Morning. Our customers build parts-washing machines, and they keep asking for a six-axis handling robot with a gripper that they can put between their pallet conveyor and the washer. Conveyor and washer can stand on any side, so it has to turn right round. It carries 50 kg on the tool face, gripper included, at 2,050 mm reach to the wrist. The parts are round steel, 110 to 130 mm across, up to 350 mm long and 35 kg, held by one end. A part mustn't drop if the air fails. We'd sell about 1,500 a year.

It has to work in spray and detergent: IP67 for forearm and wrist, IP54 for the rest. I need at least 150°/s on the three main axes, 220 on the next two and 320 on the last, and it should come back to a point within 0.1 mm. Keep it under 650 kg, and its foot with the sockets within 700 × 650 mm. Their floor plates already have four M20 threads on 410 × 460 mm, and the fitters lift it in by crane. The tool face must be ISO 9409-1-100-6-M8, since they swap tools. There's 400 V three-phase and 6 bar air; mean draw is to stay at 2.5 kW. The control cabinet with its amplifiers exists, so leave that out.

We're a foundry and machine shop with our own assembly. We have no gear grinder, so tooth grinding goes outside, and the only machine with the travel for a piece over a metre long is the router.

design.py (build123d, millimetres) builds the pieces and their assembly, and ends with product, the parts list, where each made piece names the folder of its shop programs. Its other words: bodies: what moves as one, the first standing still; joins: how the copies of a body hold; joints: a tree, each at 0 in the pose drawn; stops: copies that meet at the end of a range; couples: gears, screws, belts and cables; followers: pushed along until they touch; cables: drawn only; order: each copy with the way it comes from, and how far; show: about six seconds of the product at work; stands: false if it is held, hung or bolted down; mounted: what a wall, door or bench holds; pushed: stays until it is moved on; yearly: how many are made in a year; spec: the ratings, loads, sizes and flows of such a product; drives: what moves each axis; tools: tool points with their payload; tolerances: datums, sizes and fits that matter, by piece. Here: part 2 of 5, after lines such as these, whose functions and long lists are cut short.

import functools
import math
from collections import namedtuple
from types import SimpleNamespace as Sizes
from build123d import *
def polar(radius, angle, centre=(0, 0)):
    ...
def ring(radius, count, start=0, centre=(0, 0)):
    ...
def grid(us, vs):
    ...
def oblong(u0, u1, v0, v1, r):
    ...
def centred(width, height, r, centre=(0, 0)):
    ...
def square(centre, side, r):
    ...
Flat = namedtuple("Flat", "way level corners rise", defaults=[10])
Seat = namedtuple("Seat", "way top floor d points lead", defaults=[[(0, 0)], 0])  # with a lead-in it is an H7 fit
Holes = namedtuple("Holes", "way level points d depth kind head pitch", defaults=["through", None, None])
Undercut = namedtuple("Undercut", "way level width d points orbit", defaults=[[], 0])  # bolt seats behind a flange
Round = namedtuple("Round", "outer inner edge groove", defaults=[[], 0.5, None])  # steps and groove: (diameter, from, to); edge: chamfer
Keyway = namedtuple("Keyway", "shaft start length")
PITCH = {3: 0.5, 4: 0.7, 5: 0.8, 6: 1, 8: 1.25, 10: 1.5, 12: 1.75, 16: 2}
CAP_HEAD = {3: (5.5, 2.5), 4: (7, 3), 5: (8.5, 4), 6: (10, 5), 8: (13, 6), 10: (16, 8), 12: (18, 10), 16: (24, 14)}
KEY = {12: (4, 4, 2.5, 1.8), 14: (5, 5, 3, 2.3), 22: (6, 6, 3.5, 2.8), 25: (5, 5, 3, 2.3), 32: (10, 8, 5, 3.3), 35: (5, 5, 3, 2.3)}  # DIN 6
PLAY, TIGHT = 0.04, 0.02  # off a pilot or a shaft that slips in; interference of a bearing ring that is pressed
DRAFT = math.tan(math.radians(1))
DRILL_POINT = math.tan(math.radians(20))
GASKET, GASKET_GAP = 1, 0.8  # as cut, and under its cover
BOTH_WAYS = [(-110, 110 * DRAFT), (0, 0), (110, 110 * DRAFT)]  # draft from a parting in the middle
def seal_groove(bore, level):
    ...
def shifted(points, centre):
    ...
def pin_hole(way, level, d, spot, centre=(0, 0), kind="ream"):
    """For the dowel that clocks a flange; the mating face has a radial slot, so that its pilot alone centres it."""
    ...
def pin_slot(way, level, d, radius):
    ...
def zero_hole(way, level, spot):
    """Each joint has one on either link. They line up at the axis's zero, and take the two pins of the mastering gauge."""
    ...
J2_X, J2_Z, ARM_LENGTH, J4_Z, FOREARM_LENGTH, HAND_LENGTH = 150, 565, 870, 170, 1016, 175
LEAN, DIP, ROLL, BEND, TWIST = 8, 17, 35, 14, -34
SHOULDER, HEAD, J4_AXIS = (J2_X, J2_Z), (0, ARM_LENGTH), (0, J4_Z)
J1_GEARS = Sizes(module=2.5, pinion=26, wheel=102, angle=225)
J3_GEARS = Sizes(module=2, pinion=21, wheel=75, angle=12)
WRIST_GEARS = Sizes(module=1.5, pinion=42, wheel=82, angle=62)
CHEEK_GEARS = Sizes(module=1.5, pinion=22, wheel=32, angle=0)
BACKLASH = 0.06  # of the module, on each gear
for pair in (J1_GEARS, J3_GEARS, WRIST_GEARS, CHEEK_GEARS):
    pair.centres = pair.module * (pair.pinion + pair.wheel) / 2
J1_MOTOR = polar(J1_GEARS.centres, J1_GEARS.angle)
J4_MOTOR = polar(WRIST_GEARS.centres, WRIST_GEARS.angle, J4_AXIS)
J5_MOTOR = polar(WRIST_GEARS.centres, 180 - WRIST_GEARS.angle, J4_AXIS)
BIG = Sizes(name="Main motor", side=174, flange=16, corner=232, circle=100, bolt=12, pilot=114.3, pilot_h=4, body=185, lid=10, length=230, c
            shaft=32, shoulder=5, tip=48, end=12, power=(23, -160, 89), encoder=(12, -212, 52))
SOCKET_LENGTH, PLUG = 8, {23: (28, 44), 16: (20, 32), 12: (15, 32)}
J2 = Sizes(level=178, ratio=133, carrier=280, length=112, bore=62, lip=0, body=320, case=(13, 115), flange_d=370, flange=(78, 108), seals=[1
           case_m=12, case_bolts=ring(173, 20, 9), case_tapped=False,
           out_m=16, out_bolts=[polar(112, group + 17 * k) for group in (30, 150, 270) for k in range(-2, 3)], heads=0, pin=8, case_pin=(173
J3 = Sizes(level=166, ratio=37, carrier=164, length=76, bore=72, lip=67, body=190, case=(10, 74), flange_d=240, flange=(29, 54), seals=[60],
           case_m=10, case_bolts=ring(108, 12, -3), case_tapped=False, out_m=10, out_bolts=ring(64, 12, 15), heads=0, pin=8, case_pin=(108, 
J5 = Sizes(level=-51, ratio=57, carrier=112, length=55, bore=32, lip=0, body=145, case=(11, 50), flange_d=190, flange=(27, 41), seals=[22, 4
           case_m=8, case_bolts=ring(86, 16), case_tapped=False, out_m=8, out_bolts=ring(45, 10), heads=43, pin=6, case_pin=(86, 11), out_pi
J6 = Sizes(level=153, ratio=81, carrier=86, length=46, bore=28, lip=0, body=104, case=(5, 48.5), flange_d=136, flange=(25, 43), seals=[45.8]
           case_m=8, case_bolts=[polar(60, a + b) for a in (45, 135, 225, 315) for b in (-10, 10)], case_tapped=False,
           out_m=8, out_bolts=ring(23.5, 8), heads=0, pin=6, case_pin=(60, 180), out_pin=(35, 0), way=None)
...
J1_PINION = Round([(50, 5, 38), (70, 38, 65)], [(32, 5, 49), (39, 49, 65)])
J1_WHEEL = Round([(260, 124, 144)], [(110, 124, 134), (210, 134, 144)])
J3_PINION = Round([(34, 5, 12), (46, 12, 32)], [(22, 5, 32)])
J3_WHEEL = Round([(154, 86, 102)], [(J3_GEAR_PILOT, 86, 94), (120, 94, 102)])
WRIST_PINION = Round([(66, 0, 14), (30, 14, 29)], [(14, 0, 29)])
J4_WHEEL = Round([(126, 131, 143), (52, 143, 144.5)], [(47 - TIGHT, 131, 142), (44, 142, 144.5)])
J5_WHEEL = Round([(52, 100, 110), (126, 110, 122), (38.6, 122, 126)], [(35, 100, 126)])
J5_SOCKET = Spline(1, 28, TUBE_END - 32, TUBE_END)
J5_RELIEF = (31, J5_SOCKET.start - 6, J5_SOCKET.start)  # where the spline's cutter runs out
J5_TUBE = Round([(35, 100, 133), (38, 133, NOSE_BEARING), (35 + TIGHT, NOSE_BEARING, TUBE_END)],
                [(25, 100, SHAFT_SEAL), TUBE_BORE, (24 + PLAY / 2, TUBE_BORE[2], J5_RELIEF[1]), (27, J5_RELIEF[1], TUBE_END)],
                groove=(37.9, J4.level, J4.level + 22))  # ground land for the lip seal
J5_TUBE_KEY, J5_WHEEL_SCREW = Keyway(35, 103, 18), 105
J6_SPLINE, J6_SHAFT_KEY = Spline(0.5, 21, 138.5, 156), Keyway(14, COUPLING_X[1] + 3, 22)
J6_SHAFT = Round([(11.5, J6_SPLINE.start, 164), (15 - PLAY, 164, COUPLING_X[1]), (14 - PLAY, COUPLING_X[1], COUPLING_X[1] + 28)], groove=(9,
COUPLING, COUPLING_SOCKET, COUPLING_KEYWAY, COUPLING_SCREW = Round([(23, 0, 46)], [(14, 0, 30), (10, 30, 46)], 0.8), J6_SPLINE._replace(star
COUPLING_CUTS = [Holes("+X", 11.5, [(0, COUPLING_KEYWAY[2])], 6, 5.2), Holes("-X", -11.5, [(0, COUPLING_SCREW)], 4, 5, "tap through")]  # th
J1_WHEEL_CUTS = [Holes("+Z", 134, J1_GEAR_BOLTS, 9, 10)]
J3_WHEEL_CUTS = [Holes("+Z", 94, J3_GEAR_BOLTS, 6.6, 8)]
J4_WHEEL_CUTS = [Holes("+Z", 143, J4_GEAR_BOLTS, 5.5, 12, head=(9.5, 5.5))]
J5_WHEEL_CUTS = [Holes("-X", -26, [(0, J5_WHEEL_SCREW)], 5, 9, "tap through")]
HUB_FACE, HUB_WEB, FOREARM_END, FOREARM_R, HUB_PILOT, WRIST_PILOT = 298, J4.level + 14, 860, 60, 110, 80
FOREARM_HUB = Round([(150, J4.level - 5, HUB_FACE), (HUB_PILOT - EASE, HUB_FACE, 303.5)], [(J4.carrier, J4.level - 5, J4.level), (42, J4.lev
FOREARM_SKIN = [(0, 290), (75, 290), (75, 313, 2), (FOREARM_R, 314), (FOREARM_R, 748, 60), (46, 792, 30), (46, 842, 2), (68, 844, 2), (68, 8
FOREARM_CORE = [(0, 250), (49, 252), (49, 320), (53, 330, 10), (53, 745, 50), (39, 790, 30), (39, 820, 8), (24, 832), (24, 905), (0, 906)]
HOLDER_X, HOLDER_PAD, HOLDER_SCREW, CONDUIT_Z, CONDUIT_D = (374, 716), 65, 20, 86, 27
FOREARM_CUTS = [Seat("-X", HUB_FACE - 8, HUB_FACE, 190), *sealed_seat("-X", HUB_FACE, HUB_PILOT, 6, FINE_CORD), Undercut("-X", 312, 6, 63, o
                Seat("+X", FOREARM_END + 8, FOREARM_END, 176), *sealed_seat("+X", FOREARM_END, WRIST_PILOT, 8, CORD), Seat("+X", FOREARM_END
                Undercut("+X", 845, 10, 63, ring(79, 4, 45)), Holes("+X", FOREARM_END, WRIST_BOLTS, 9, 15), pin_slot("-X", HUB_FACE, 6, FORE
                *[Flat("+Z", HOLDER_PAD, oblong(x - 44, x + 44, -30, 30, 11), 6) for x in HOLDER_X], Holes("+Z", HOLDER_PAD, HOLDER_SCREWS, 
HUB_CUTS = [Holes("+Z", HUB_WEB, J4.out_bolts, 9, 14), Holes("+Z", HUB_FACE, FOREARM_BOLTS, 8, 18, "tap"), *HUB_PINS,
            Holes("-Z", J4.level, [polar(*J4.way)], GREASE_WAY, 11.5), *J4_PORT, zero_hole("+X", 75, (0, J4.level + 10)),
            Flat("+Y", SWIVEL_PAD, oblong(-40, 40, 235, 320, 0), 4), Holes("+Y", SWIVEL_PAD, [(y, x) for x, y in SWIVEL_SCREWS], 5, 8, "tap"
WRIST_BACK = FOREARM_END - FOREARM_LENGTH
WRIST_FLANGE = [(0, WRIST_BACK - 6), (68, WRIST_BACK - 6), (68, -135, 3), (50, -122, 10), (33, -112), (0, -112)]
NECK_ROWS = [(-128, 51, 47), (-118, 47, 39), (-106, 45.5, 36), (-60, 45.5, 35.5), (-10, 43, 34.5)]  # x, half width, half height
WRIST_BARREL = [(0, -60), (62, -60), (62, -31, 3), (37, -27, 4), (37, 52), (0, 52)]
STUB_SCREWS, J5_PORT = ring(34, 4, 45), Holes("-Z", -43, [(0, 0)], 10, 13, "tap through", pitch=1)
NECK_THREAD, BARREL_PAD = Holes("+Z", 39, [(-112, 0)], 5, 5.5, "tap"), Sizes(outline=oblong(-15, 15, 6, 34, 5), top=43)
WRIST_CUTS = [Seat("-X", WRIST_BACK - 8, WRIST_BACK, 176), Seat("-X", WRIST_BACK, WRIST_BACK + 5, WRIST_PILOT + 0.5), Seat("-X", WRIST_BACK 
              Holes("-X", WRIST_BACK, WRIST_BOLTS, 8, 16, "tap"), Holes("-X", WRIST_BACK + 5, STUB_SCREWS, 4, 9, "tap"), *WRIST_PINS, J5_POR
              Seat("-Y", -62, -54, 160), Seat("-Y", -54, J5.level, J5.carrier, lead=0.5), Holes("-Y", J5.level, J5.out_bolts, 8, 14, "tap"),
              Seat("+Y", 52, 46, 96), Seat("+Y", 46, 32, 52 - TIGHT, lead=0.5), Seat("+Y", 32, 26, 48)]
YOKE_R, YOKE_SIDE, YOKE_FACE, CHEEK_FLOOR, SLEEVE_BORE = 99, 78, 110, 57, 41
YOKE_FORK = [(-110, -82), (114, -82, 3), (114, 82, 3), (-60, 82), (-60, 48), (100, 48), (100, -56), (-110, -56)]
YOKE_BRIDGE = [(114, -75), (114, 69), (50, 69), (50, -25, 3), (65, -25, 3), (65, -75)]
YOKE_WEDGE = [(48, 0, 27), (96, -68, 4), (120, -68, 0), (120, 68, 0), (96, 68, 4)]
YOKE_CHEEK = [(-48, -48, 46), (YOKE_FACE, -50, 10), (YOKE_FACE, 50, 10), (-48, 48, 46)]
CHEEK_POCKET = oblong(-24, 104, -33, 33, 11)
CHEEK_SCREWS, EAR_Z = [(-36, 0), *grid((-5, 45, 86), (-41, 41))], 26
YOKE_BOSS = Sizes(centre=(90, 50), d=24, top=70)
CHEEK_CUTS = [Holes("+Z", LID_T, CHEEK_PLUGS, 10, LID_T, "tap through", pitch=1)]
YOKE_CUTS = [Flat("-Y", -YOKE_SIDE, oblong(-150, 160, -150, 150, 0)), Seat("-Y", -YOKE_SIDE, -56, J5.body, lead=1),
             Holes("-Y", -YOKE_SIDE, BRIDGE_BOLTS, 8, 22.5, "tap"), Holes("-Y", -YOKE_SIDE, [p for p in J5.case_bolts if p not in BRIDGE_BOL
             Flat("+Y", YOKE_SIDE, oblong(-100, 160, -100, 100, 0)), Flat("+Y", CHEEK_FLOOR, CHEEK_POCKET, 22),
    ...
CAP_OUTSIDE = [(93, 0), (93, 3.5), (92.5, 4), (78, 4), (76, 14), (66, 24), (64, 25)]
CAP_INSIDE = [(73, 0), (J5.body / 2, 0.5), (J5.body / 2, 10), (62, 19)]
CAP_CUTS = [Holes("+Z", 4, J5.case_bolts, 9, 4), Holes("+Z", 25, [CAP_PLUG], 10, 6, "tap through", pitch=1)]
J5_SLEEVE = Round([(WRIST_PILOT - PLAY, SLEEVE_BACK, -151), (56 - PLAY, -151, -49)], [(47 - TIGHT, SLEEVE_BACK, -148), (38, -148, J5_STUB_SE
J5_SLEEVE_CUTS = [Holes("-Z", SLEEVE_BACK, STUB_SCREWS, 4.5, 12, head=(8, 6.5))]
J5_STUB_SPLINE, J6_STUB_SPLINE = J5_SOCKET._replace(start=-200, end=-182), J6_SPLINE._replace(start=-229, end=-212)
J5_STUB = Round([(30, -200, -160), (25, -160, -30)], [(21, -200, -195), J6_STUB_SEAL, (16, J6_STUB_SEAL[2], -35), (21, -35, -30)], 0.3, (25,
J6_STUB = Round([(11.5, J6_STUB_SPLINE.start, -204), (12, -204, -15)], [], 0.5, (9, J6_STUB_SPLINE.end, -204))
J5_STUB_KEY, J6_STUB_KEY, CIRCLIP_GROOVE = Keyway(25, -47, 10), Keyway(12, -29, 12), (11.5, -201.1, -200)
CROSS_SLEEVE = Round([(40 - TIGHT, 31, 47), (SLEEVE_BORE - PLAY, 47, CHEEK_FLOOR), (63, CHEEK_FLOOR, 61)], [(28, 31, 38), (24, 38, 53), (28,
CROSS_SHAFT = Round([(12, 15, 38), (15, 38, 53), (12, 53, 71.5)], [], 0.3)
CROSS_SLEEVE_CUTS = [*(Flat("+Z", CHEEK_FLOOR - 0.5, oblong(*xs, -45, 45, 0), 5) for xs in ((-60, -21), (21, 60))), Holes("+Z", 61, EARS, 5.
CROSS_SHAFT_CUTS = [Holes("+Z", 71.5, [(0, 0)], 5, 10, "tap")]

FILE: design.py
CROSS_KEYS, CROSS_GEAR_KEY = [Keyway(12, 17, 12), Keyway(12, 60, 16)], Keyway(12, 62, 10)  # the gear's keyway runs out of the end, and its key is square-ended
CROSS_GEAR = Round([(16.8, 61, 62), (36, 62, 72)], [(12, 61, 72)], 0.3)
IDLER = Round([(51, 62, 72)], [(24, 62, 64), (28 - TIGHT, 64, 72)], 0.3)
IDLER_PIN = Round([(16 - PLAY, 55.5, 64), (12, 64, 71.8)], [(5.5, 55.5, 71.8)], 0.3)
# Tool flange to ISO 9409-1-100-6-M8
TOOL_FLANGE = Round([(100, 150, 157), (125, 157, HAND_LENGTH)], [(J6.carrier, 150, J6.level), (0, J6.level, 169), (63, 169, HAND_LENGTH)])
TOOL_BOLTS, TOOL_PIN = ring(50, 6), (0, 50)
FLANGE_PINS = [pin_hole("-Z", J6.level, J6.pin, polar(*J6.out_pin))]
FLANGE_CUTS = [Holes("+Z", 169, J6.out_bolts, 9, 16, head=(14, 8.5)), Holes("+Z", HAND_LENGTH, TOOL_BOLTS, 8, 13, "tap"), Holes("+Z", HAND_LENGTH, [TOOL_PIN], 8, 10, "ream"),
               *FLANGE_PINS, zero_hole("-Y", -62.5, (0, 164))]

# ---------------------------------------------------------------- gripper and dress pack
GRIPPER = Sizes(back=197, front=253, half_width=50, half_height=90, jaw=64, jaw_front=287, stroke=20, bolts=grid((-40, 40), (-31, 31)), bolt_seat=215,
                ports=grid((234,), (-46, 46)), screws=grid((240,), (-12, 12)), covers=grid((237,), (-73, 73)), grooves=(206, 216), dowel=(0, -52), pot=(56, 15))  # the closing spring's pot is also the pilot
ADAPTER_FLOOR = GRIPPER.back - GRIPPER.pot[1] - 1
ADAPTER = Round([(63 - PLAY, 170, HAND_LENGTH), (128, HAND_LENGTH, GRIPPER.back)], [(20, 170, ADAPTER_FLOOR), (GRIPPER.pot[0], ADAPTER_FLOOR, GRIPPER.back)], 1)
ADAPTER_CUTS = [Holes("+Z", GRIPPER.back, TOOL_BOLTS, 9, 22, head=(14, 8)), Holes("+Z", GRIPPER.back, GRIPPER.bolts, 8, 16, "tap"), Holes("+Z", GRIPPER.back, [GRIPPER.dowel], 8, 10, "ream"),
                Flat("+Z", HAND_LENGTH - 0.5, oblong(-4 - PLAY, 4 + PLAY, TOOL_PIN[1] - 5, TOOL_PIN[1] + 5, 4), 23)]  # the pin only clocks it, so it has a slot
# The fingers' V runs along the tool's axis: it takes round parts of 104 to 136 by their last 110, clear of screws and conduit, on pads 96 apart,
# so that the closing spring alone holds a level part twice over
FINGER = Sizes(length=130, width=84, foot=12, face=-2, back=28, screws=grid((-16, 16), (-13,)), apex=20, slope=30, pad_offset=35, pads=grid((27, 123), (0,)))
FINGER_PROFILE = [(0, -21), (FINGER.foot, -21), (FINGER.foot, FINGER.face, 10.5), (FINGER.length, FINGER.face), (FINGER.length, FINGER.back), (0, FINGER.back)]
FINGER_VEE = [(0, FINGER.apex, 11), *((y, z, 11) for y, z in (polar(60, 180 + FINGER.slope, (0, FINGER.apex)), (-52, -32), (52, -32), polar(60, -FINGER.slope, (0, FINGER.apex))))]
PAD_AT = [Pos(0, 0, FINGER.apex) * Rot(-s * FINGER.slope, 0, 0) * Pos(0, s * FINGER.pad_offset, 0) for s in (1, -1)]
PAD_CUTS = [Holes("-Z", 0, FINGER.pads, 8, 9, "tap")]
END_BRACKET = Sizes(t=4, x=(204, 278), half=22, reach=50, hole=25.5, offset=28)
DRESS_PLATE = Sizes(outline=[(-78, 156, 6), (-40, 156, 10), (55, 86, 10), (174, 72, 8), (172, 180, 10), (78, 274, 8), (-78, 280, 6)], y=-137, t=5,
                    window=[(4, 173, 10), (60, 178, 10), (60, 228, 10), (28, 228, 10), (4, 200, 10)])
BOX = Sizes(centre=(-42, 218), width=76, height=120, depth=60, lid=14, wall=3, screws=grid((-10, 10), (-50, 50)), lid_screws=grid((-32, 32), (-54, 54)),
            glands=[(14, 24), (-24, 32)], blanks=[(40, 26), (28, 46), (4, 46)], outlets=[(20, 46), (-7, 46)], spare=(41, 46))
BOARD = Sizes(width=50, height=86, t=1.6, level=9, screws=grid((-20, 20), (-38, 38)), terminals=[(-13, 16), (-13, -22), (13, 26), (13, 11)])
VALVES = Sizes(centre=(118, 132), width=92, height=84, screws=grid((-40, 40), (-35, 35)), ports=grid((-20, 20), (-32, -14)))
HOLDING_VALVE = Sizes(centre=(135, 200), width=30, height=44, depth=28, coil=30, screws=grid((-8, 8), (-14,)))
HOLDING_PORTS = [Holes("-X", -HOLDING_VALVE.width / 2, [(8, 14)], 12, 9, "tap", pitch=1), Holes("+Y", HOLDING_VALVE.height / 2, [(5, 14)], 12, 9, "tap", pitch=1)]
DRESS_CUTS = [Holes("+Z", DRESS_PLATE.t, shifted(unit.screws, unit.centre), m, DRESS_PLATE.t, "tap through") for unit, m in ((BOX, 4), (VALVES, 5), (HOLDING_VALVE, 4))]
FINGER_CUTS = [Flat("+X", FINGER.foot, FINGER_VEE, FINGER.length), Holes("-X", 0, FINGER.screws, 6.6, FINGER.foot)]
BOX_THREADS = [Holes("+Z", BOX.depth, BOX.lid_screws, 4, 10, "tap"), Holes("+Z", BOARD.level, BOARD.screws, 3, 6, "tap"),
               Holes("-X", -BOX.width / 2, BOX.glands, 16, BOX.wall, "tap through", pitch=1.5), Holes("-X", -BOX.width / 2, BOX.blanks, 12, BOX.wall, "tap through", pitch=1.5),
               Holes("+X", BOX.width / 2, [*BOX.outlets, BOX.spare], 12, BOX.wall, "tap through", pitch=1.5)]
VALVE_THREADS = [Holes("+Z", 30, VALVES.ports, 12, 9, "tap", pitch=1)]
COVER_FACE, COVER_SCREWS = -GRIPPER.half_width - 3, [p for centre in GRIPPER.covers for p in ring(10, 4, 0, centre)]
PORT_FITTING = Sizes(across=17, length=28, branch=11, reach=18)
GRIPPER_THREADS = [Holes("-Y", COVER_FACE, COVER_SCREWS, 4, 14, "tap", (8, 4)), Holes("-Y", -GRIPPER.half_width, GRIPPER.ports, 12, 9, "tap", pitch=1), Holes("-Y", -GRIPPER.half_width, GRIPPER.screws, 6, 10, "tap")]
JAW_THREADS = Holes("+X", GRIPPER.jaw_front, FINGER.screws, 6, 15, "tap")

ARM_AT = Pos(J2_X, 0, J2_Z) * Rot(0, -LEAN, 0)
ELBOW_AT = ARM_AT * Pos(0, 0, ARM_LENGTH) * Rot(0, LEAN + DIP, 0)
DRIVE_AT = ELBOW_AT * Pos(0, 0, J4_Z)
FORE_AT = DRIVE_AT * Rot(ROLL, 0, 0)
WRIST_AT = FORE_AT * Pos(FOREARM_LENGTH, 0, 0)
HAND_AT = WRIST_AT * Rot(0, -BEND, 0)
TOOL_AT = HAND_AT * Rot(TWIST, 0, 0)
FLOOR = Location()


# ================================================================ features
WAYS = {"+X": (1, 0, 0), "-X": (-1, 0, 0), "+Y": (0, 1, 0), "-Y": (0, -1, 0), "+Z": (0, 0, 1), "-Z": (0, 0, -1)}
CUT = Mode.SUBTRACT


def point(axis, level, u=0, v=0):
    return Vector({"X": (level, u, v), "Y": (u, level, v), "Z": (u, v, level)}[axis[-1]])


def at(way, level, u=0, v=0, turn=0):
    """A place whose z looks along way."""
    return Location(Plane(point(way, level, u, v), x_dir=(0, 1, 0) if way[1] == "X" else (1, 0, 0), z_dir=WAYS[way])) * Rot(0, 0, turn)


def spots(way, level, points):
    return [at(way, level, *p) for p in points]


def rounded(corners, inset=0, least=1):
    """Start, middle and end of the arc at each corner (u, v, radius) of a polygon, drawn inset further in."""
    pts = [Vector(c[0], c[1]) for c in corners]
    sense = math.copysign(1, sum(a.cross(b).Z for a, b in zip(pts, pts[1:] + pts[:1])))
    arcs = []
    for k, corner in enumerate(corners):
        a, b = (pts[k] - pts[k - 1]).normalized(), (pts[(k + 1) % len(pts)] - pts[k]).normalized()
        na, nb = Vector(-a.Y, a.X) * sense, Vector(-b.Y, b.X) * sense
        tip, bend = pts[k] + (na + nb) * (inset / (1 + na.dot(nb))), math.atan2(a.cross(b).Z, a.dot(b))
        if len(corner) < 3 or not corner[2]:
            arcs.append([tip])
            continue
        r = max(corner[2] - inset * math.copysign(1, bend * sense), least)
        reach = r * math.tan(abs(bend) / 2)
        arcs.append([tip - a * reach, tip + (b - a).normalized() * (r / math.cos(bend / 2) - r), tip + b * reach])
    return arcs


def sketch(axis, level, corners, inset=0):
    arcs = [[point(axis, level, p.X, p.Y) for p in arc] for arc in rounded(corners, inset)]
    edges = []
    for arc, following in zip(arcs, arcs[1:] + arcs[:1]):
        edges += [Edge.make_three_point_arc(*arc)] if len(arc) == 3 else []
        edges.append(Edge.make_line(arc[-1], following[0]))
    return Face(Wire(edges))


def prism(axis, start, end, corners, mode=Mode.ADD, inset=0):
    return extrude(sketch(axis, start, corners, inset), end - start, dir=point(axis, 1), mode=mode)


def drafted(axis, corners, levels, mode=Mode.ADD):
    """An outline lofted through (level, inset)."""
    return loft([sketch(axis, level, corners, inset) for level, inset in levels], ruled=True, mode=mode)


def turned(axis, profile, centre=(0, 0), mode=Mode.ADD):
    """A profile of (radius, level, corner radius) revolved about an axis."""
    place = at("+" + axis, 0, *centre)
    return revolve(place * sketch("Y", 0, profile), Axis(place.position, point(axis, 1)), mode=mode)


def rods(axis, start, end, d, points=((0, 0),), mode=Mode.ADD):
    with Locations(*spots("+" + axis, (start + end) / 2, points)):
        Cylinder(d / 2, abs(end - start), mode=mode)


def side(steps, edge, outward):
    """(radius, level) along one side of a stepped round piece, with its outer corners chamfered."""
    line = []
    for k, (d, start, end) in enumerate(steps):
        r = d / 2
        for level, along, other in ((start, 1, k - 1), (end, -1, k + 1)):
            rise = (r - steps[other][0] / 2) * outward if 0 <= other < len(steps) else math.inf
            line += [(r - outward * edge, level), (r, level + along * edge)][::along] if r and rise > 1.2 * edge else [(r, level)]
    return line


def groove(d, start, end):
    turned("Z", oblong(d / 2, d, start, end, 0), mode=CUT)


def stepped(piece):
    inner = piece.inner or [(0, piece.outer[0][1], piece.outer[-1][2])]
    turned("Z", side(piece.outer, piece.edge, 1) + side(inner, piece.edge, -1)[::-1])
    if piece.groove:
        groove(*piece.groove)


def hole_profile(holes):
    r, depth = holes.d / 2, holes.depth
    top = [(0, 10), (holes.head[0] / 2, 10), (holes.head[0] / 2, -holes.head[1]), (r, -holes.head[1])] if holes.head else [(0, 0.5), (r, 0.5)]
    if "through" in holes.kind:
        return top + [(r, -depth - 0.5), (0, -depth - 0.5)]
    if "jig" in holes.kind:
        return top + [(r, -depth), (0, -depth - 0.6 * r)]
    pitch = holes.pitch or PITCH[holes.d]
    core, drilled = (r - pitch / 2, depth + 2 * pitch) if holes.kind == "tap" else (r - 0.1, depth + 1)
    return top + [(r, -depth), (core, -depth), (core, -drilled), (0, -drilled - core * DRILL_POINT)]


def revolved(profile):
    return Solid.revolve(sketch("Y", 0, profile), 360, Axis.Z)


def cutters(cut):
    """The solids that a machined feature takes away."""
    up = Vector(WAYS[cut.way])
    if isinstance(cut, Flat):
        return [Solid.extrude(sketch(cut.way, cut.level, cut.corners), up * cut.rise)]
    if isinstance(cut, Seat):
        r, h = cut.d / 2, abs(cut.top - cut.floor)
        mouth = [(r, h - cut.lead), (r + cut.lead, h)] if cut.lead else [(r, h)]
        return [place * revolved([(0, 0), (r, 0), *mouth, (0, h)]) for place in spots(cut.way, cut.floor, cut.points)]
    if isinstance(cut, Undercut):
        disc = revolved(oblong(max(cut.orbit - cut.d / 2, 0), cut.orbit + cut.d / 2, -cut.width, 0, 0))
        return [place * disc for place in spots(cut.way, cut.level, cut.points or [(0, 0)])]
    return [place * revolved(hole_profile(cut)) for place in spots(cut.way, cut.level, cut.points)]


def machine(cuts, frame=FLOOR):
    """Faces, seats and holes, in their order."""
    for cut in cuts:
        add([frame * tool for tool in cutters(cut)], mode=CUT)


def end_edges(part, axis, which):
    return part.faces().sort_by(axis)[which].outer_wire().edges()


def key_slot(way):
    """The outline of a parallel key along z."""
    width = KEY[way.shaft][0]
    return oblong(-width / 2, width / 2, way.start, way.start + way.length, width / 2 - 0.01)


def shaft_keyway(way):
    prism("X", way.shaft / 2 - KEY[way.shaft][2], way.shaft, key_slot(way), CUT)


def hub_keyway(bore, start, end, play=0):
    width, depth = KEY[bore][0] + play, KEY[bore][3]
    prism("Z", start, end, oblong(0, bore / 2 + depth, -width / 2, width / 2, 0), CUT)


def half_tooth(module, teeth, radius, backlash=BACKLASH, spiral=0):
    """Half the angle of a 20 degree involute tooth at a radius."""
    pressure = math.atan(math.tan(math.radians(20)) / math.cos(math.radians(spiral)))
    there = math.acos(min(module * teeth / 2 * math.cos(pressure) / radius, 1))
    return math.degrees((math.pi / 2 - backlash) / teeth + math.tan(pressure) - pressure - math.tan(there) + there)


def spur_teeth(module, teeth, start, end):
    """Cuts the gaps of a spur gear, with a tooth on +x."""
    pitch = module * teeth / 2
    root, rim = pitch - 1.25 * module, pitch + 1.1 * module
    foot = max(pitch * math.cos(math.radians(20)), root + 0.3 * module)
    flank = [(r, 180 / teeth - half_tooth(module, teeth, r)) for r in (foot, (foot + rim) / 2, rim)]
    floor = (root, flank[0][1] - math.degrees(0.2 * module / root))
    left, right = ([Vector(*polar(r, s * a), start) for r, a in [floor, *flank]] for s in (1, -1))
    gap = Face(Wire([Edge.make_line(right[0], left[0]), Edge.make_line(*left[:2]), Edge.make_three_point_arc(*left[1:]), Edge.make_line(left[3], right[3]),
                     Edge.make_three_point_arc(*right[:0:-1]), Edge.make_line(right[1], right[0])]))
    extrude([Rot(0, 0, (k + 0.5) * 360 / teeth) * gap for k in range(teeth)], end - start, dir=(0, 0, 1), mode=CUT)


def spline_outline(spline):
    """The hole of a splined hub, with a gap on +x."""
    module, teeth = spline[:2]
    flank = [(r, half_tooth(module, teeth, r, 0)) for r in (module * (teeth / 2 + height) for height in (-0.55, 0, 0.6, 1.2))]
    return [polar(r, 360 * k / teeth + s * a) for k in range(teeth) for s in (-1, 1) for r, a in flank[::-s]]


# ================================================================ base and turret
@functools.cache
def base_core():
    with BuildPart() as core:
        drafted("Z", TUNNEL_ROOM, [(-40, 2), (-4, 0), (TUNNEL_ROOF, 4)])
        fillet(end_edges(core, Axis.Z, -1), 5)
        turned("Z", BASE_ROOM)
    return core.part


@functools.cache
def base_form():
    with BuildPart() as tunnel:
        drafted("Z", BASE_TUNNEL, [(-4, 11), (FOOT_RELIEF - 1, 10), (FOOT_RELIEF, 0), (144, 141 * DRAFT)])
        fillet(end_edges(tunnel, Axis.Z, -1), 4)
    with BuildPart() as base:
        drafted("Z", BASE_FOOT, [(-4, 11), (FOOT_RELIEF - 1, 10), (FOOT_RELIEF, 0), (FOOT_H, 1)])
        fillet(end_edges(base, Axis.Z, -1), 4)
        turned("Z", BASE_DRUM)
        add(tunnel.part)
        drafted("Z", centred(STOP.thick + 10, 2 * STOP.half + 10, 6, (STOP.x, 0)), [(140, 0), (BASE_DRUM[-1][1], 0.6)])
        drafted("Z", oblong(160, BASE_RIB.front, *BASE_RIB.y, 6), [(20, (20 - BASE_RIB.top) * DRAFT), (BASE_RIB.top, 0)])
        for eye in LIFTING.points:
            turned("Z", [(0, FOOT_H - 4), (LIFTING.boss / 2 + 1, FOOT_H - 4), (LIFTING.boss / 2, LIFTING.seat + 2), (0, LIFTING.seat + 2)], eye)
    return base.part


def make_base():
    with BuildPart() as base:
        add(base_form())
        add(base_core(), mode=CUT)
        machine(BASE_CUTS + STOP_PAD + BASE_HOLES)
    return base.part


@functools.cache
def turret_form():
    with BuildPart() as wall:
        prism("Y", *WALL_Y, TURRET_WALL)
        rods("Y", *WALL_Y, 2 * BOSS_R, [SHOULDER])
        fillet(wall.edges().filter_by(Axis.Y).filter_by(lambda e: e.center().Z > 660 and e.center().X < 40 and e.center().X > -60), 60)
        fillet([e for k in (0, -1) for e in end_edges(wall, Axis.Y, k) if e.center().Z > TABLE_Z + 5], 5)
        rods("Y", WALL_Y[1] - 8, J2_FACE + 3, J2.flange_d + 4, [SHOULDER])
        rear_in, rear_out, front_out, front_in = (tuple((place * Pos(x, 0, 0)).position)[::2] for place, ends in zip(BUFFER_AT, ((-18, 18), (40, -18))) for x in ends)
        for lug in ([rear_in, rear_out, (rear_out[0], front_out[1]), (rear_in[0] + 10, front_out[1]), (rear_in[0] + 10, rear_in[1] - 8, 4)],
                    [front_in, front_out, (front_in[0] - 34, front_out[1]), (front_in[0] - 30, front_in[1], 4)]):
            prism("Y", WALL_Y[1] - 8, BUFFER.y + BUFFER.size[1] / 2, lug)
        prism("Y", J2_SEAT - 3, WALL_Y[0] + 1, square(SHOULDER, BIG.side + 4, 22))
        rods("Y", 22, WALL_Y[0] + 8, 26, WALL_BOSSES)
        rods("Y", 20, 80, 104, [SHOULDER], CUT)
        turned("Y", [(0, 28), (40, 28), (32, 42, 8), (32, 58, 8), (40, 72), (0, 72)], CABLE_WINDOW, CUT)
    with BuildPart() as turret:
        turned("Z", [(0, TURRET_FACE - 4), (SKIRT_R - 2, TURRET_FACE - 4), (SKIRT_R, TABLE_Z), (SKIRT_R - 1, TABLE_TOP, 5), (0, TABLE_TOP)])
        drafted("Z", TURRET_TABLE, [(TABLE_Z, 0), (TABLE_TOP, 0.4)])
        turned("Z", [(0, TABLE_Z), (119, TABLE_Z), (118, J1_SEAT + 3), (0, J1_SEAT + 3)], J1_MOTOR)
        drafted("Z", oblong(SKIRT_R - 16, DOG.front, -DOG.half, DOG.half, 4), [(DOG.foot, 1), (TABLE_Z, 0)])
        add(wall.part)
        for x, toe, top in GUSSETS:
            loft([sketch("Z", TABLE_TOP - 2, oblong(x - 10, x + 10, toe, 40, 4)), sketch("Z", top, oblong(x - 7, x + 7, 24, 40, 4))], ruled=True)
        turned("Z", [(0, TURRET_FACE - 5), (161, TURRET_FACE - 5), (160, TURRET_FACE + 10), (144, TURRET_FACE + 10), (142, TABLE_Z - 3, 6), (0, TABLE_Z - 3)], mode=CUT)
    return turret.part


def make_turret():
    with BuildPart() as turret:
        add(turret_form())
        machine(TURRET_CUTS + TURRET_HOLES)
        for place in BUFFER_AT:
            machine(BUFFER_CUTS, place)
    return turret.part


@functools.cache
def hood_form(skin=0):
    """The inside of the hood, or what lies skin further out."""
    with BuildPart() as form:
        slope = math.tan(math.radians(HOOD.draft))
        drafted("Y", HOOD.outline, [(WALL_Y[0], -skin), (HOOD.end - skin, (WALL_Y[0] - HOOD.end + skin) * slope - skin)])
        fillet(end_edges(form, Axis.Y, 0), HOOD.edge + skin)
        prism("Y", WALL_Y[0] - skin, WALL_Y[0] + 10 - skin, HOOD.outline, inset=skin - HOOD.flange - 2 * HOOD.t)
        fillet(form.faces().filter_by(Plane.XZ).sort_by(Axis.Y)[1].inner_wires()[0].edges(), 2 * HOOD.t - skin)
    return form.part


def hood_plug_place():
    (x0, z0, _), (x1, z1, _) = HOOD.outline[4], HOOD.outline[3]
    rise = math.degrees(math.atan2(z1 - z0, x1 - x0))
    roof = Pos(x0, WALL_Y[0], z0) * Rot(0, -rise, 0) * Rot(HOOD.draft, 0, 0)
    return roof * Pos((HOOD_PLUG[0] - x0) / math.cos(math.radians(rise)), HOOD_PLUG[1] - WALL_Y[0], HOOD.t)


def make_turret_hood():
    with BuildPart() as hood:
        add(hood_form(HOOD.t))
        add(hood_form(), mode=CUT)
        split(bisect_by=Plane.XY.offset(HOOD.hem))
        rods("Y", WALL_Y[0] - 4, WALL_Y[0] + 1, HOOD_HOLE, HOOD_SCREWS, CUT)
        add(hood_plug_place() * Solid.make_cylinder(HOOD_HOLE / 2, 10, Plane.XY.offset(-8)), mode=CUT)
    return hood.part


# ================================================================ lower arm
def arm_section(z, rear, front, y, back_rear, back_front):
    return sketch("Z", z, [(rear, y, 16), (front, y, 16), (back_front, ARM_BACK, ARM_BACK - ARM_PARTING), (back_rear, ARM_BACK, ARM_BACK - ARM_PARTING)])


def cast_seat(reducer, face):
    """A carrier's seat with its machining stock, relieved in the middle."""
    r, y = reducer.carrier / 2 - 3, reducer.level
    return [(r, face), (r - 1, y - 3), (ARM_RECESS + 1, y - 3), (ARM_RECESS, y + 1), (0, y + 1)]

@functools.cache
def arm_form():
    top = ARM_LID + 3
    with BuildPart() as skirt:
        turned("Y", [(150, ARM_SKIRT.y), (ARM_SKIRT.r, ARM_SKIRT.y, 8), (ARM_SKIRT.r + 3, ARM_PARTING), (150, ARM_PARTING + 14)])
        ends = [(0, 0), polar(300, 90 - ARM_SKIRT.front), polar(300, 90 - ARM_SKIRT.rear)]
        drafted("Y", ends, [(70, 0), (ARM_PARTING, -3), (ARM_BACK, -2)], Mode.INTERSECT)
    with BuildPart() as arm:
        loft([arm_section(*row) for row in ARM_ROWS], ruled=True)
        add(skirt.part)
        loft([sketch("Y", *row) for row in ARM_LUG], ruled=True)
        loft([sketch("Y", *row) for row in ELBOW_LUG], ruled=True)
        turned("Y", [(0, 169), (HUB_R - 2, 169, 3), (HUB_R, top, top - ARM_PARTING), (0, top)])
        turned("Y", [(0, 150), (HEAD_R - 2, 150, 3), (HEAD_R, top, top - ARM_PARTING), (0, top)], HEAD)
        drafted("Y", oblong(-20, 20, ARM_EYE.level - 14, ARM_EYE.level + 1, 3), [(157, 1.4), (ARM_PARTING, 0)])
        turned("Y", [(0, 60), (196, 60), (192, 116, 3), (168, 116), (166, 169), *cast_seat(J2, 169)], mode=CUT)  # room for the J2 reducer
        turned("Y", [(0, 100), (128, 100), (123.5, 150), (J3.body / 2 + 4, 150), (J3.body / 2 + 3, HEAD_RECESS), *cast_seat(J3, HEAD_RECESS)], HEAD, CUT)  # room for the J3 reducer
        drafted("Y", oblong(-135, -60, 783, 850, 4), [(100, -2), (150, 0)], CUT)  # the lug ends blunt
    return arm.part


@functools.cache
def arm_core():
    back = ARM_BACK - ARM_WALL
    with BuildPart() as core:
        loft([sketch("Z", z, [(rear, y, 8), (front, y, 8), (max(front + 2, 83), back, 13), (min(rear - 2, -83), back, 13)]) for z, rear, front, y in ARM_ROOM_ROWS], ruled=True)
        for centre, floor, r, mouth in (((0, 0), HUB_FLOOR + 3, HUB_R - 16, HUB_MOUTH), (HEAD, HEAD_FLOOR + 3, HEAD_R - 16, HEAD_MOUTH)):
            turned("Y", [(0, floor - 5), (ARM_RECESS - 1, floor - 5), (ARM_RECESS + 1, floor), (r, floor, 8), (r, back - 3, 14), (mouth, back - 3), (mouth - 1, back + 50), (0, back + 50)], centre)
    return core.part


def make_lower_arm():
    with BuildPart() as arm:
        add(arm_form())
        add(arm_core(), mode=CUT)
        machine(ARM_CUTS + ARM_HOLES + ARM_JIG_CUTS)
        machine(J2_PORT, J2_PORT_AT)
    return arm.part


def round_lid(d, screws, centre_hole=0, t=LID_T):
    with BuildPart() as lid:
        with BuildSketch():
            Circle(d / 2)
            with Locations(*screws):
                Circle(3.3, mode=CUT)
            if centre_hole:
                Circle(centre_hole / 2, mode=CUT)
        extrude(amount=t)
    return lid.part


def make_shoulder_lid():
    return round_lid(HUB_LID, HUB_LID_SCREWS, GROMMET_HOLE)


def make_head_lid():
    return round_lid(HEAD_LID, HEAD_LID_SCREWS)


# ================================================================ elbow
@functools.cache
def elbow_form():
    with BuildPart() as elbow:
        widest = -(ELBOW_SIDE + ELBOW_PARTING) * DRAFT
        drafted("Y", ELBOW_OUTLINE, [(-ELBOW_SIDE - 3, 0), (ELBOW_PARTING, widest), (ELBOW_SIDE - 4, widest + 1), (ELBOW_SIDE - 1, widest + 4)])
        loft([sketch("Y", *row) for row in ELBOW_RELIEF], ruled=True, mode=CUT)
        turned("Y", ELBOW_DRUM)
        for angle in DRUM_RIBS:
            rib = [[(*polar(r, angle + s * a), 2) for r, s in ((66, -1), (tip, -1), (tip, 1), (66, 1))] for tip, a in ((106, 4), (116, 7))]
            loft([sketch("Y", 34, rib[0]), sketch("Y", 74, rib[1])], ruled=True)
    return elbow.part


@functools.cache
def elbow_core():
    with BuildPart() as core:
        prism("Y", -100, 102, ELBOW_ROOM)
        fillet(end_edges(core, Axis.Y, 0) + end_edges(core, Axis.Y, -1), 4)
        turned("Y", [(0, J3_SEAT - 3), (92, J3_SEAT - 3, 8), (94, 78, 6), (119, 84, 4), (120, 110), (0, 110)], mode=CUT)  # wall of the J3 gear room
        prism("Y", J3_SEAT - 3, 110, oblong(22, 190, -80, 92, 20), CUT)  # J3 motor seat
        prism("Y", 70, 110, oblong(-170, -60, -90, -4, 8), CUT)
        rods("Y", -110, -90, 22, SIDE_SCREWS, CUT)
        for boss in ELBOW_SADDLE_SCREWS:
            turned("Y", [(0, ELBOW_SADDLE.y), (8, ELBOW_SADDLE.y), (10, J3_SEAT), (0, J3_SEAT)], boss, CUT)
        prism("Y", -150, -85, ELBOW_MOUTH)
        extrude(SLOPE_AT * sketch("Z", -30, oblong(MOTOR_HATCH, 310, -88, 88, 10)), 50, dir=Plane(SLOPE_AT).z_dir)
        prism("X", 45, 120, oblong(-87, 87, 127, 295, 8))
    return core.part


@functools.cache
def elbow_gear_core():
    with BuildPart() as core:
        turned("Y", [(0, 64), (77, 64, 4), (78, 91), (91, 91, 4), (90, 150), (0, 150)])
    return core.part


def make_elbow_housing():
    with BuildPart() as elbow:
        add(elbow_form())
        add([elbow_core(), elbow_gear_core()], mode=CUT)
        machine(ELBOW_CUTS + ELBOW_HOLES)
        machine(SLOPE_CUTS, SLOPE_AT)
    return elbow.part


@functools.cache
def side_cover_core():
    floor = SIDE_COVER.depth - SIDE_COVER.wall
    with BuildPart() as core:
        drafted("Z", SIDE_COVER.outline, [(-22, SIDE_COVER.wall + 1), (-2, SIDE_COVER.wall), (floor, SIDE_COVER.wall + 0.6)])
        fillet(end_edges(core, Axis.Z, -1), 2)
        for screw in SIDE_SCREWS + [LUG_SCREW]:
            turned("Z", [(0, -2), (11, -2), (12, floor + 1), (0, floor + 1)], screw, CUT)
    return core.part


@functools.cache
def side_cover_form():
    with BuildPart() as cover:
        drafted("Z", SIDE_COVER.outline, [(-2, 0), (SIDE_COVER.depth, 0.5)])
        chamfer(end_edges(cover, Axis.Z, -1), 2.5)
    return cover.part


def make_side_cover():
    with BuildPart() as cover:
        add(side_cover_form())
        add(side_cover_core(), mode=CUT)
        machine(SIDE_COVER_CUTS)
    return cover.part


@functools.cache
def motor_cover_core():
    (a, b, w), (c, d, v), wall = MOTOR_COVER.foot, MOTOR_COVER.top, MOTOR_COVER.wall
    mouth = oblong(a, b, -w, w, 10)
    with BuildPart() as core:
        loft([sketch("Z", -32, mouth, wall + 1.5), sketch("Z", -2, mouth, wall), sketch("Z", MOTOR_COVER.height - wall, oblong(c + 2.5, d - 1.5, wall - v, v - wall, 9))], ruled=True)
        fillet(end_edges(core, Axis.Z, -1), 3)
    return core.part


@functools.cache
def motor_cover_form():
    (a, b, w), (c, d, v) = MOTOR_COVER.foot, MOTOR_COVER.top
    with BuildPart() as cover:
        loft([sketch("Z", 0, oblong(a, b, -w, w, 10)), sketch("Z", MOTOR_COVER.height, oblong(c, d, -v, v, 12))], ruled=True)
        fillet(end_edges(cover, Axis.Z, -1), 6)
        drafted("Z", MOTOR_COVER.flange, [(-2, 0), (MOTOR_COVER.t, 0.4)])
    return cover.part


def make_motor_cover():
    with BuildPart() as cover:
        add(motor_cover_form())
        add(motor_cover_core(), mode=CUT)
        machine(MOTOR_COVER_CUTS)
    return cover.part


@functools.cache
def gear_case_form():
    with BuildPart() as neck:
        turned("X", [(0, CASE_SHELF - 2), (NECK_R, CASE_SHELF - 2), (NECK_R, CASE_NECK, 6), (97, CASE_NECK), (96.5, J4_FACE + 3), (0, J4_FACE + 3)], J4_AXIS)
        prism("Y", -100, 100, oblong(CASE_BACK, CASE_NECK, 50, CASE_OUTLINE[0][1] + 0.5, 5), CUT)  # flat over the elbow's nose
    with BuildPart() as case:
        drafted("X", CASE_BODY, [(CASE_SHELF - 2, 0), (CASE_FRONT, 0.6)])
        fillet(end_edges(case, Axis.X, -1), 6)
        drafted("X", CASE_OUTLINE, [(CASE_BACK - 3, 0), (CASE_SHELF, 0.4)])
        add(neck.part)
    return case.part


@functools.cache
def gear_case_core():
    with BuildPart() as core:
        turned("X", [(0, 70), (64, 70), (65, CASE_BACK - 3), (64.5, J4_FACE + 3), (63.5, 230), (0, 230)], J4_AXIS)
        for centre in (J4_MOTOR, J5_MOTOR):
            turned("X", [(0, 70), (36.5, 70), (37.5, CASE_BACK - 3), (36.5, 149, 4), (0, 149)], centre)
    return core.part


def make_gear_case():
    with BuildPart() as case:
        add(gear_case_form())
        add(gear_case_core(), mode=CUT)
        machine(CASE_CUTS)
    return case.part


def make_motor_plate():
    with BuildPart() as plate:
        prism("Z", 0, PLATE_T, CASE_OUTLINE)
        rods("Z", 0, PLATE_T, 11, CASE_BOLTS, CUT)
        machine(PLATE_CUTS)
    return plate.part


# ================================================================ forearm and wrist
def make_forearm_hub():
    with BuildPart() as hub:
        stepped(FOREARM_HUB)
        machine(HUB_CUTS)
    return hub.part


@functools.cache
def forearm_form():
    with BuildPart() as forearm:
        turned("X", FOREARM_SKIN)
        drafted("Z", oblong(HUB_FACE - 4, FOREARM_END + 4, -90, 90, 0), BOTH_WAYS, Mode.INTERSECT)
        for angle in (0, 90, 180, 270):  # ribs between the four bolt pockets
            loft([Rot(angle, 0, 0) * sketch("X", x, [(-15, 36), (15, 36), (10, top, 5), (-10, top, 5)]) for x, top in ((745, 58), (850, 66))], ruled=True)
        for x in HOLDER_X:
            drafted("Z", oblong(x - 32, x + 32, -13.5, 13.5, 10), [(54, 0), (HOLDER_PAD + 2, 4)])
    return forearm.part


@functools.cache
def forearm_core():
    with BuildPart() as core:
        turned("X", FOREARM_CORE)
    return core.part


def make_forearm():
    with BuildPart() as forearm:
        add(forearm_form())
        add(forearm_core(), mode=CUT)
        machine(FOREARM_CUTS)
    return forearm.part


@functools.cache
def wrist_form():
    with BuildPart() as barrel:
        turned("Y", WRIST_BARREL)
        drafted("Z", oblong(-80, 80, -58, 49.5, 0), BOTH_WAYS, Mode.INTERSECT)
    with BuildPart() as wrist:
        turned("X", WRIST_FLANGE)
        drafted("Z", oblong(WRIST_BACK - 4, 0, -80, 80, 0), BOTH_WAYS, Mode.INTERSECT)
        loft([sketch("X", x, [(w, 0, 100), (w - 3, h, 24), (3 - w, h, 24), (-w, 0, 100), (3 - w, -h, 24), (w - 3, -h, 24)]) for x, w, h in NECK_ROWS], ruled=True)
        add(barrel.part)
        turned("Z", [(0, J5_PORT.level), (10, J5_PORT.level, 2), (13, -28), (0, -28)])
        drafted("Z", BARREL_PAD.outline, [(32, 0), (BARREL_PAD.top, 2)])
    return wrist.part


@functools.cache
def wrist_core():
    with BuildPart() as core:
        turned("X", [(0, -196), (25, -195), (25, -70), (29, -65), (29, -14), (0, -13)])
        turned("Y", [(0, -91), (30.5, -90), (30.5, 27, 4), (21, 28), (21, 80), (0, 81)])
    return core.part


def make_wrist_housing():
    with BuildPart() as wrist:
        add(wrist_form())
        add(wrist_core(), mode=CUT)
        machine(WRIST_CUTS)
    return wrist.part


@functools.cache
def yoke_form():
    with BuildPart() as wedge:
        prism("Y", -70, 75, YOKE_WEDGE)
        drafted("Z", YOKE_BRIDGE, BOTH_WAYS, Mode.INTERSECT)
    with BuildPart() as yoke:
        rods("Y", -90, -55, 2 * YOKE_R)
        prism("Y", -90, -55, [polar(YOKE_R - 1, -68), (120, -52), (120, 52), polar(YOKE_R - 1, 68)])
        prism("Y", 47, 90, [(x + 10 * (x > 0), z, r) for x, z, r in YOKE_CHEEK])
        drafted("Z", YOKE_FORK, BOTH_WAYS, Mode.INTERSECT)
        add(wedge.part)
        turned("Z", [(0, 36), (YOKE_BOSS.d / 2 + 2, 36), (YOKE_BOSS.d / 2, YOKE_BOSS.top, 3), (0, YOKE_BOSS.top)], YOKE_BOSS.centre)
    return yoke.part


def make_wrist_yoke():
    with BuildPart() as yoke:
        add(yoke_form())
        machine(YOKE_CUTS)
    return yoke.part


def make_wrist_cap():
    with BuildPart() as cap:
        turned("Z", [*CAP_OUTSIDE, (0, CAP_OUTSIDE[-1][1]), (0, CAP_INSIDE[-1][1]), *CAP_INSIDE[::-1]])
        machine(CAP_CUTS)
    return cap.part


def make_cheek_cover():
    with BuildPart() as cover:
        prism("Z", 0, LID_T, YOKE_CHEEK)
        rods("Z", 0, LID_T, 5.5, CHEEK_SCREWS, CUT)
        machine(CHEEK_CUTS)
    return cover.part


def make_tool_flange():
    with BuildPart() as flange:
        stepped(TOOL_FLANGE)
        machine(FLANGE_CUTS)
    return flange.part


# ================================================================ gears, shafts and pipes
def gear(blank, pair, teeth, keyed=True, cuts=()):
    tip, start, end = max(blank.outer)
    with BuildPart() as wheel:
        stepped(blank)
        spur_teeth(pair.module, teeth, start, end)
        if keyed:
            hub_keyway(*min(blank.inner))
        machine(cuts)
    return wheel.part


def make_j1_pinion():
    return gear(J1_PINION, J1_GEARS, J1_GEARS.pinion)


def make_j1_centre_gear():
    return gear(J1_WHEEL, J1_GEARS, J1_GEARS.wheel, False, J1_WHEEL_CUTS)


def make_j3_pinion():
    return gear(J3_PINION, J3_GEARS, J3_GEARS.pinion)


def make_j3_centre_gear():
    return gear(J3_WHEEL, J3_GEARS, J3_GEARS.wheel, False, J3_WHEEL_CUTS)


def make_wrist_pinion():
    return gear(WRIST_PINION, WRIST_GEARS, WRIST_GEARS.pinion)


def make_j4_gear():
    return gear(J4_WHEEL, WRIST_GEARS, WRIST_GEARS.wheel, False, J4_WHEEL_CUTS)


def make_j5_gear():
    return gear(J5_WHEEL, WRIST_GEARS, WRIST_GEARS.wheel, True, J5_WHEEL_CUTS)


def make_cross_gear():
    return gear(CROSS_GEAR, CHEEK_GEARS, CHEEK_GEARS.pinion)


def make_idler_gear():
    return gear(IDLER, CHEEK_GEARS, CHEEK_GEARS.wheel, False)


def shaft(steps, keyways=(), cuts=(), spline=None):
    with BuildPart() as piece:
        stepped(steps)
        for way in keyways:
            shaft_keyway(way)
        if spline:
            spur_teeth(*spline)
        machine(cuts)
    return piece.part


def make_j1_cable_pipe():
    return shaft(J1_PIPE)


def make_j3_cable_pipe():
    return shaft(J3_PIPE)


def make_j5_drive_tube():
    with BuildPart() as tube:
        stepped(J5_TUBE)
        shaft_keyway(J5_TUBE_KEY)
        rods("Z", *J5_RELIEF[1:], J5_RELIEF[0], mode=CUT)
        prism("Z", J5_SOCKET.start, J5_SOCKET.end, spline_outline(J5_SOCKET), CUT)
    return tube.part


def make_j6_drive_shaft():
    return shaft(J6_SHAFT, [J6_SHAFT_KEY], spline=J6_SPLINE)


def make_j6_coupling():
    with BuildPart() as coupling:
        stepped(COUPLING)
        machine(COUPLING_CUTS)
        hub_keyway(*COUPLING_KEYWAY)
        prism("Z", COUPLING_SOCKET.start, COUPLING_SOCKET.end, spline_outline(COUPLING_SOCKET), CUT)
    return coupling.part


def make_j5_stub_shaft():
    return shaft(J5_STUB, [J5_STUB_KEY], spline=J5_STUB_SPLINE)


def make_j6_stub_shaft():
    with BuildPart() as stub:
        stepped(J6_STUB)
        groove(*CIRCLIP_GROOVE)
        shaft_keyway(J6_STUB_KEY)
        spur_teeth(*J6_STUB_SPLINE)
    return stub.part


def make_stub_sleeve():
    return shaft(J5_SLEEVE, cuts=J5_SLEEVE_CUTS)


def make_cross_shaft():
    return shaft(CROSS_SHAFT, CROSS_KEYS, CROSS_SHAFT_CUTS)


def make_cross_sleeve():
    return shaft(CROSS_SLEEVE, cuts=CROSS_SLEEVE_CUTS)


def make_idler_pin():
    return shaft(IDLER_PIN)


# ================================================================ plates, brackets and gripper pieces
def make_connector_plate():
    with BuildPart() as plate:
        prism("Z", 0, PANEL.t, PANEL.outline)
        for window in PANEL_WINDOWS:
            prism("Z", 0, PANEL.t, window, CUT)
        rods("Z", 0, PANEL.t, 6.6, PANEL_SCREWS, CUT)
        rods("Z", 0, PANEL.t, 10, [PANEL.battery], CUT)
        machine(PANEL_CUTS)
    return plate.part


def make_stop_block():
    with BuildPart() as block:
        prism("Z", 0, STOP.height, centred(STOP.thick, 2 * STOP.half, 0))
        machine(STOP_CUTS)
    return block.part


def make_stop_pawl():
    with BuildPart() as pawl:
        prism("Z", 0, PAWL.t, PAWL_OUTLINE)
        machine(PAWL_CUTS)
    return pawl.part

def make_cover_lug():
    with BuildPart() as lug:
        prism("Z", 0, LUG_T, COVER_LUG)
        machine(LUG_CUTS)
    return lug.part


def gasket(outline, window, d, screws):
    with BuildPart() as sheet:
        prism("Z", 0, GASKET, outline)
        prism("Z", 0, GASKET, window, CUT)
        rods("Z", 0, GASKET, d, screws, CUT)
    return sheet.part


def make_side_gasket():
    return gasket(SIDE_COVER.outline, SIDE_GASKET_WINDOW, 9, SIDE_SCREWS)


def make_top_gasket():
    return gasket(MOTOR_COVER.flange, MOTOR_GASKET_WINDOW, 6.6, MOTOR_COVER_SCREWS)


def make_cheek_gasket():
    return gasket(YOKE_CHEEK, CHEEK_POCKET, 5.5, CHEEK_SCREWS)


def make_panel_gasket():
    return gasket(PANEL.outline, PANEL_OPENING, 6.6, PANEL_SCREWS)


def make_shoulder_gasket():
    return round_lid(HUB_LID, HUB_LID_SCREWS, 2 * HUB_MOUTH, GASKET)


def make_head_gasket():
    return round_lid(HEAD_LID, HEAD_LID_SCREWS, 2 * HEAD_MOUTH, GASKET)


def make_dress_plate():
    with BuildPart() as plate:
        prism("Z", 0, DRESS_PLATE.t, DRESS_PLATE.outline)
        prism("Z", 0, DRESS_PLATE.t, DRESS_PLATE.window, CUT)
        rods("Z", 0, DRESS_PLATE.t, 9, DRESS_POSTS, CUT)
        rods("Z", 0, DRESS_PLATE.t, 15, SIDE_SCREWS[2:3], CUT)  # passes the cover screw behind it
        machine(DRESS_CUTS)
    return plate.part


def make_terminal_board():
    with BuildPart() as board:
        with BuildSketch():
            Rectangle(BOARD.width, BOARD.height)
            with Locations(*BOARD.screws):
                Circle(1.6, mode=CUT)
        extrude(amount=BOARD.t)
    return board.part


def make_gripper_adapter():  # its spigot, pin slot and bolt circle mate with ISO 9409-1-100-6-M8
    return shaft(ADAPTER, cuts=ADAPTER_CUTS)


def make_finger():
    with BuildPart() as finger:
        prism("Y", -FINGER.width / 2, FINGER.width / 2, FINGER_PROFILE)
        machine(FINGER_CUTS)
        for place in PAD_AT:
            machine(PAD_CUTS, place)
    return finger.part


def make_conduit_bracket():
    (start, end), t = END_BRACKET.x, END_BRACKET.t
    with BuildPart() as bracket:
        prism("Y", -END_BRACKET.half, END_BRACKET.half, [(start, 0), (end, 0, 2 * t), (end, END_BRACKET.reach), (end - t, END_BRACKET.reach), (end - t, t, t), (start, t)])
        rods("Z", 0, t, 6.6, GRIPPER.screws, CUT)
        rods("X", end - t, end, END_BRACKET.hole, [(0, END_BRACKET.offset)], CUT)
    return bracket.part


# ================================================================ bought units
def polygon(across, sides=8):
    return ring(across / 2 / math.cos(math.pi / sides), sides, 180 / sides)


def sockets(size, on_cap):
    return [s for s in (size.power, size.encoder) if (s[1] < -size.body) == on_cap]


def add_sockets(size, on_cap):
    for d, level, radius in sockets(size, on_cap):
        prism("X", radius - 4, radius, square((0, level), d + 3, 2))
        rods("X", radius, radius + SOCKET_LENGTH, d, [(0, level)])


def make_motor_body(size):
    with BuildPart() as motor:
        prism("Z", -size.flange, 0, square((0, 0), size.side, 0))
        rods("Z", -size.flange, 0, size.corner, mode=Mode.INTERSECT)
        prism("Z", -size.body, -size.flange, polygon(size.side - 4))
        rods("Z", 0, size.pilot_h, size.pilot - PLAY)
        chamfer(end_edges(motor, Axis.Z, -1), 0.5)
        add_sockets(size, False)
        rods("Z", -size.flange, 0, size.bolt * 1.125, ring(size.circle, 4, 45), CUT)
        turned("Z", rotor_profile(size, PLAY / 2, 0.5), mode=CUT)
    return motor.part


def rotor_profile(size, play=0, gap=0):
    journal, magnets, front, back = size.shaft / 2 + 3 + play, 0.29 * size.side + gap, gap - size.flange - 6, -0.75 * size.body - gap
    return [(0, size.shoulder), (journal, size.shoulder), (journal, front), (magnets, front), (magnets, back), (journal, back), (journal, 4 - size.body - play), (0, 4 - size.body - play)]


def rotor_thread(size):
    return Holes("+Z", size.tip, [(0, 0)], size.end, 2.2 * size.end, "tap")


def make_motor_rotor(size):
    width, height, depth, _ = KEY[size.shaft]
    with BuildPart() as rotor:
        turned("Z", rotor_profile(size))
        rods("Z", size.shoulder, size.tip, size.shaft - PLAY)
        chamfer(end_edges(rotor, Axis.Z, -1), 0.5)
        prism("X", 0, size.shaft / 2 + height - depth, key_slot(Keyway(size.shaft, size.shoulder + 3, size.tip - size.shoulder - 6)), inset=PLAY / 2)
        machine([rotor_thread(size)])
    return rotor.part


def make_encoder_cap(size):
    with BuildPart() as cap:
        drafted("Z", polygon(size.side - 4), [(-size.body, 0), (2 - size.body - size.lid, 0), (-size.body - size.lid, 3)])
        drafted("Z", polygon(size.cap), [(-size.body - size.lid, 0), (3 - size.length, 1), (-size.length, 4)])
        add_sockets(size, True)
    return cap.part


def make_plug(thread):
    d, length = PLUG[thread]
    with BuildPart() as plug:
        turned("Z", [(thread / 2, 0), (d / 2, 0), (d / 2, 12), (d / 2 - 1, 13), (d / 2 - 1, length - 8), (d / 2 - 3, length), (0, length), (0, SOCKET_LENGTH + 1), (thread / 2, SOCKET_LENGTH + 1)])
    return plug.part


def case_holes(size):
    thick = size.flange[1] - size.flange[0]
    return Holes("+Z", size.flange[1], size.case_bolts, *((size.case_m, thick, "tap through") if size.case_tapped else (size.case_m + 1, thick)))


def carrier_holes(size):
    if size.heads:
        return Holes("+Z", size.length, size.out_bolts, size.out_m + 1, size.length, head=(CAP_HEAD[size.out_m][0] + 1.5, size.length - size.heads))
    return Holes("-Z", 0, size.out_bolts, size.out_m, 2.25 * size.out_m, "tap")


def make_reducer_case(size):
    with BuildPart() as case:
        stepped(Round([(size.body - PLAY, size.case[0], size.flange[0]), (size.flange_d, *size.flange), (size.body - PLAY, size.flange[1], size.case[1])], [(size.carrier + 0.1, *size.case)]))
        rods("Z", size.flange[0] - 0.05, size.flange[1] + 0.05, size.carrier + 6.1, mode=CUT)  # race of the main bearings
        for level in size.seals:
            groove(*seal_groove(size.body, level))
        if size is J5:  # end shield with the input's rear bearing, and ports for the carrier's bolts
            turned("Z", [(56.1, 49), (62, 49), (62, 58.5), (15.05, 58.5), (15.05, 55.5), (56.1, 55.5)])
            rods("Z", 55, 59, 15, ring(45, 10, -BEND), CUT)
        machine([case_holes(size)])
        way, face = ("-Z", size.flange[0]) if size is J5 else ("+Z", size.flange[1])
        machine([pin_slot(way, face, size.pin, size.case_pin[0])], Rot(0, 0, size.case_pin[1]))
    return case.part


def input_bearing(steps):
    """Journal of a reducer's input, and where its bearing begins."""
    journal, start, _ = max(steps.outer, key=lambda step: step[2] - step[1])
    return journal, start + 22
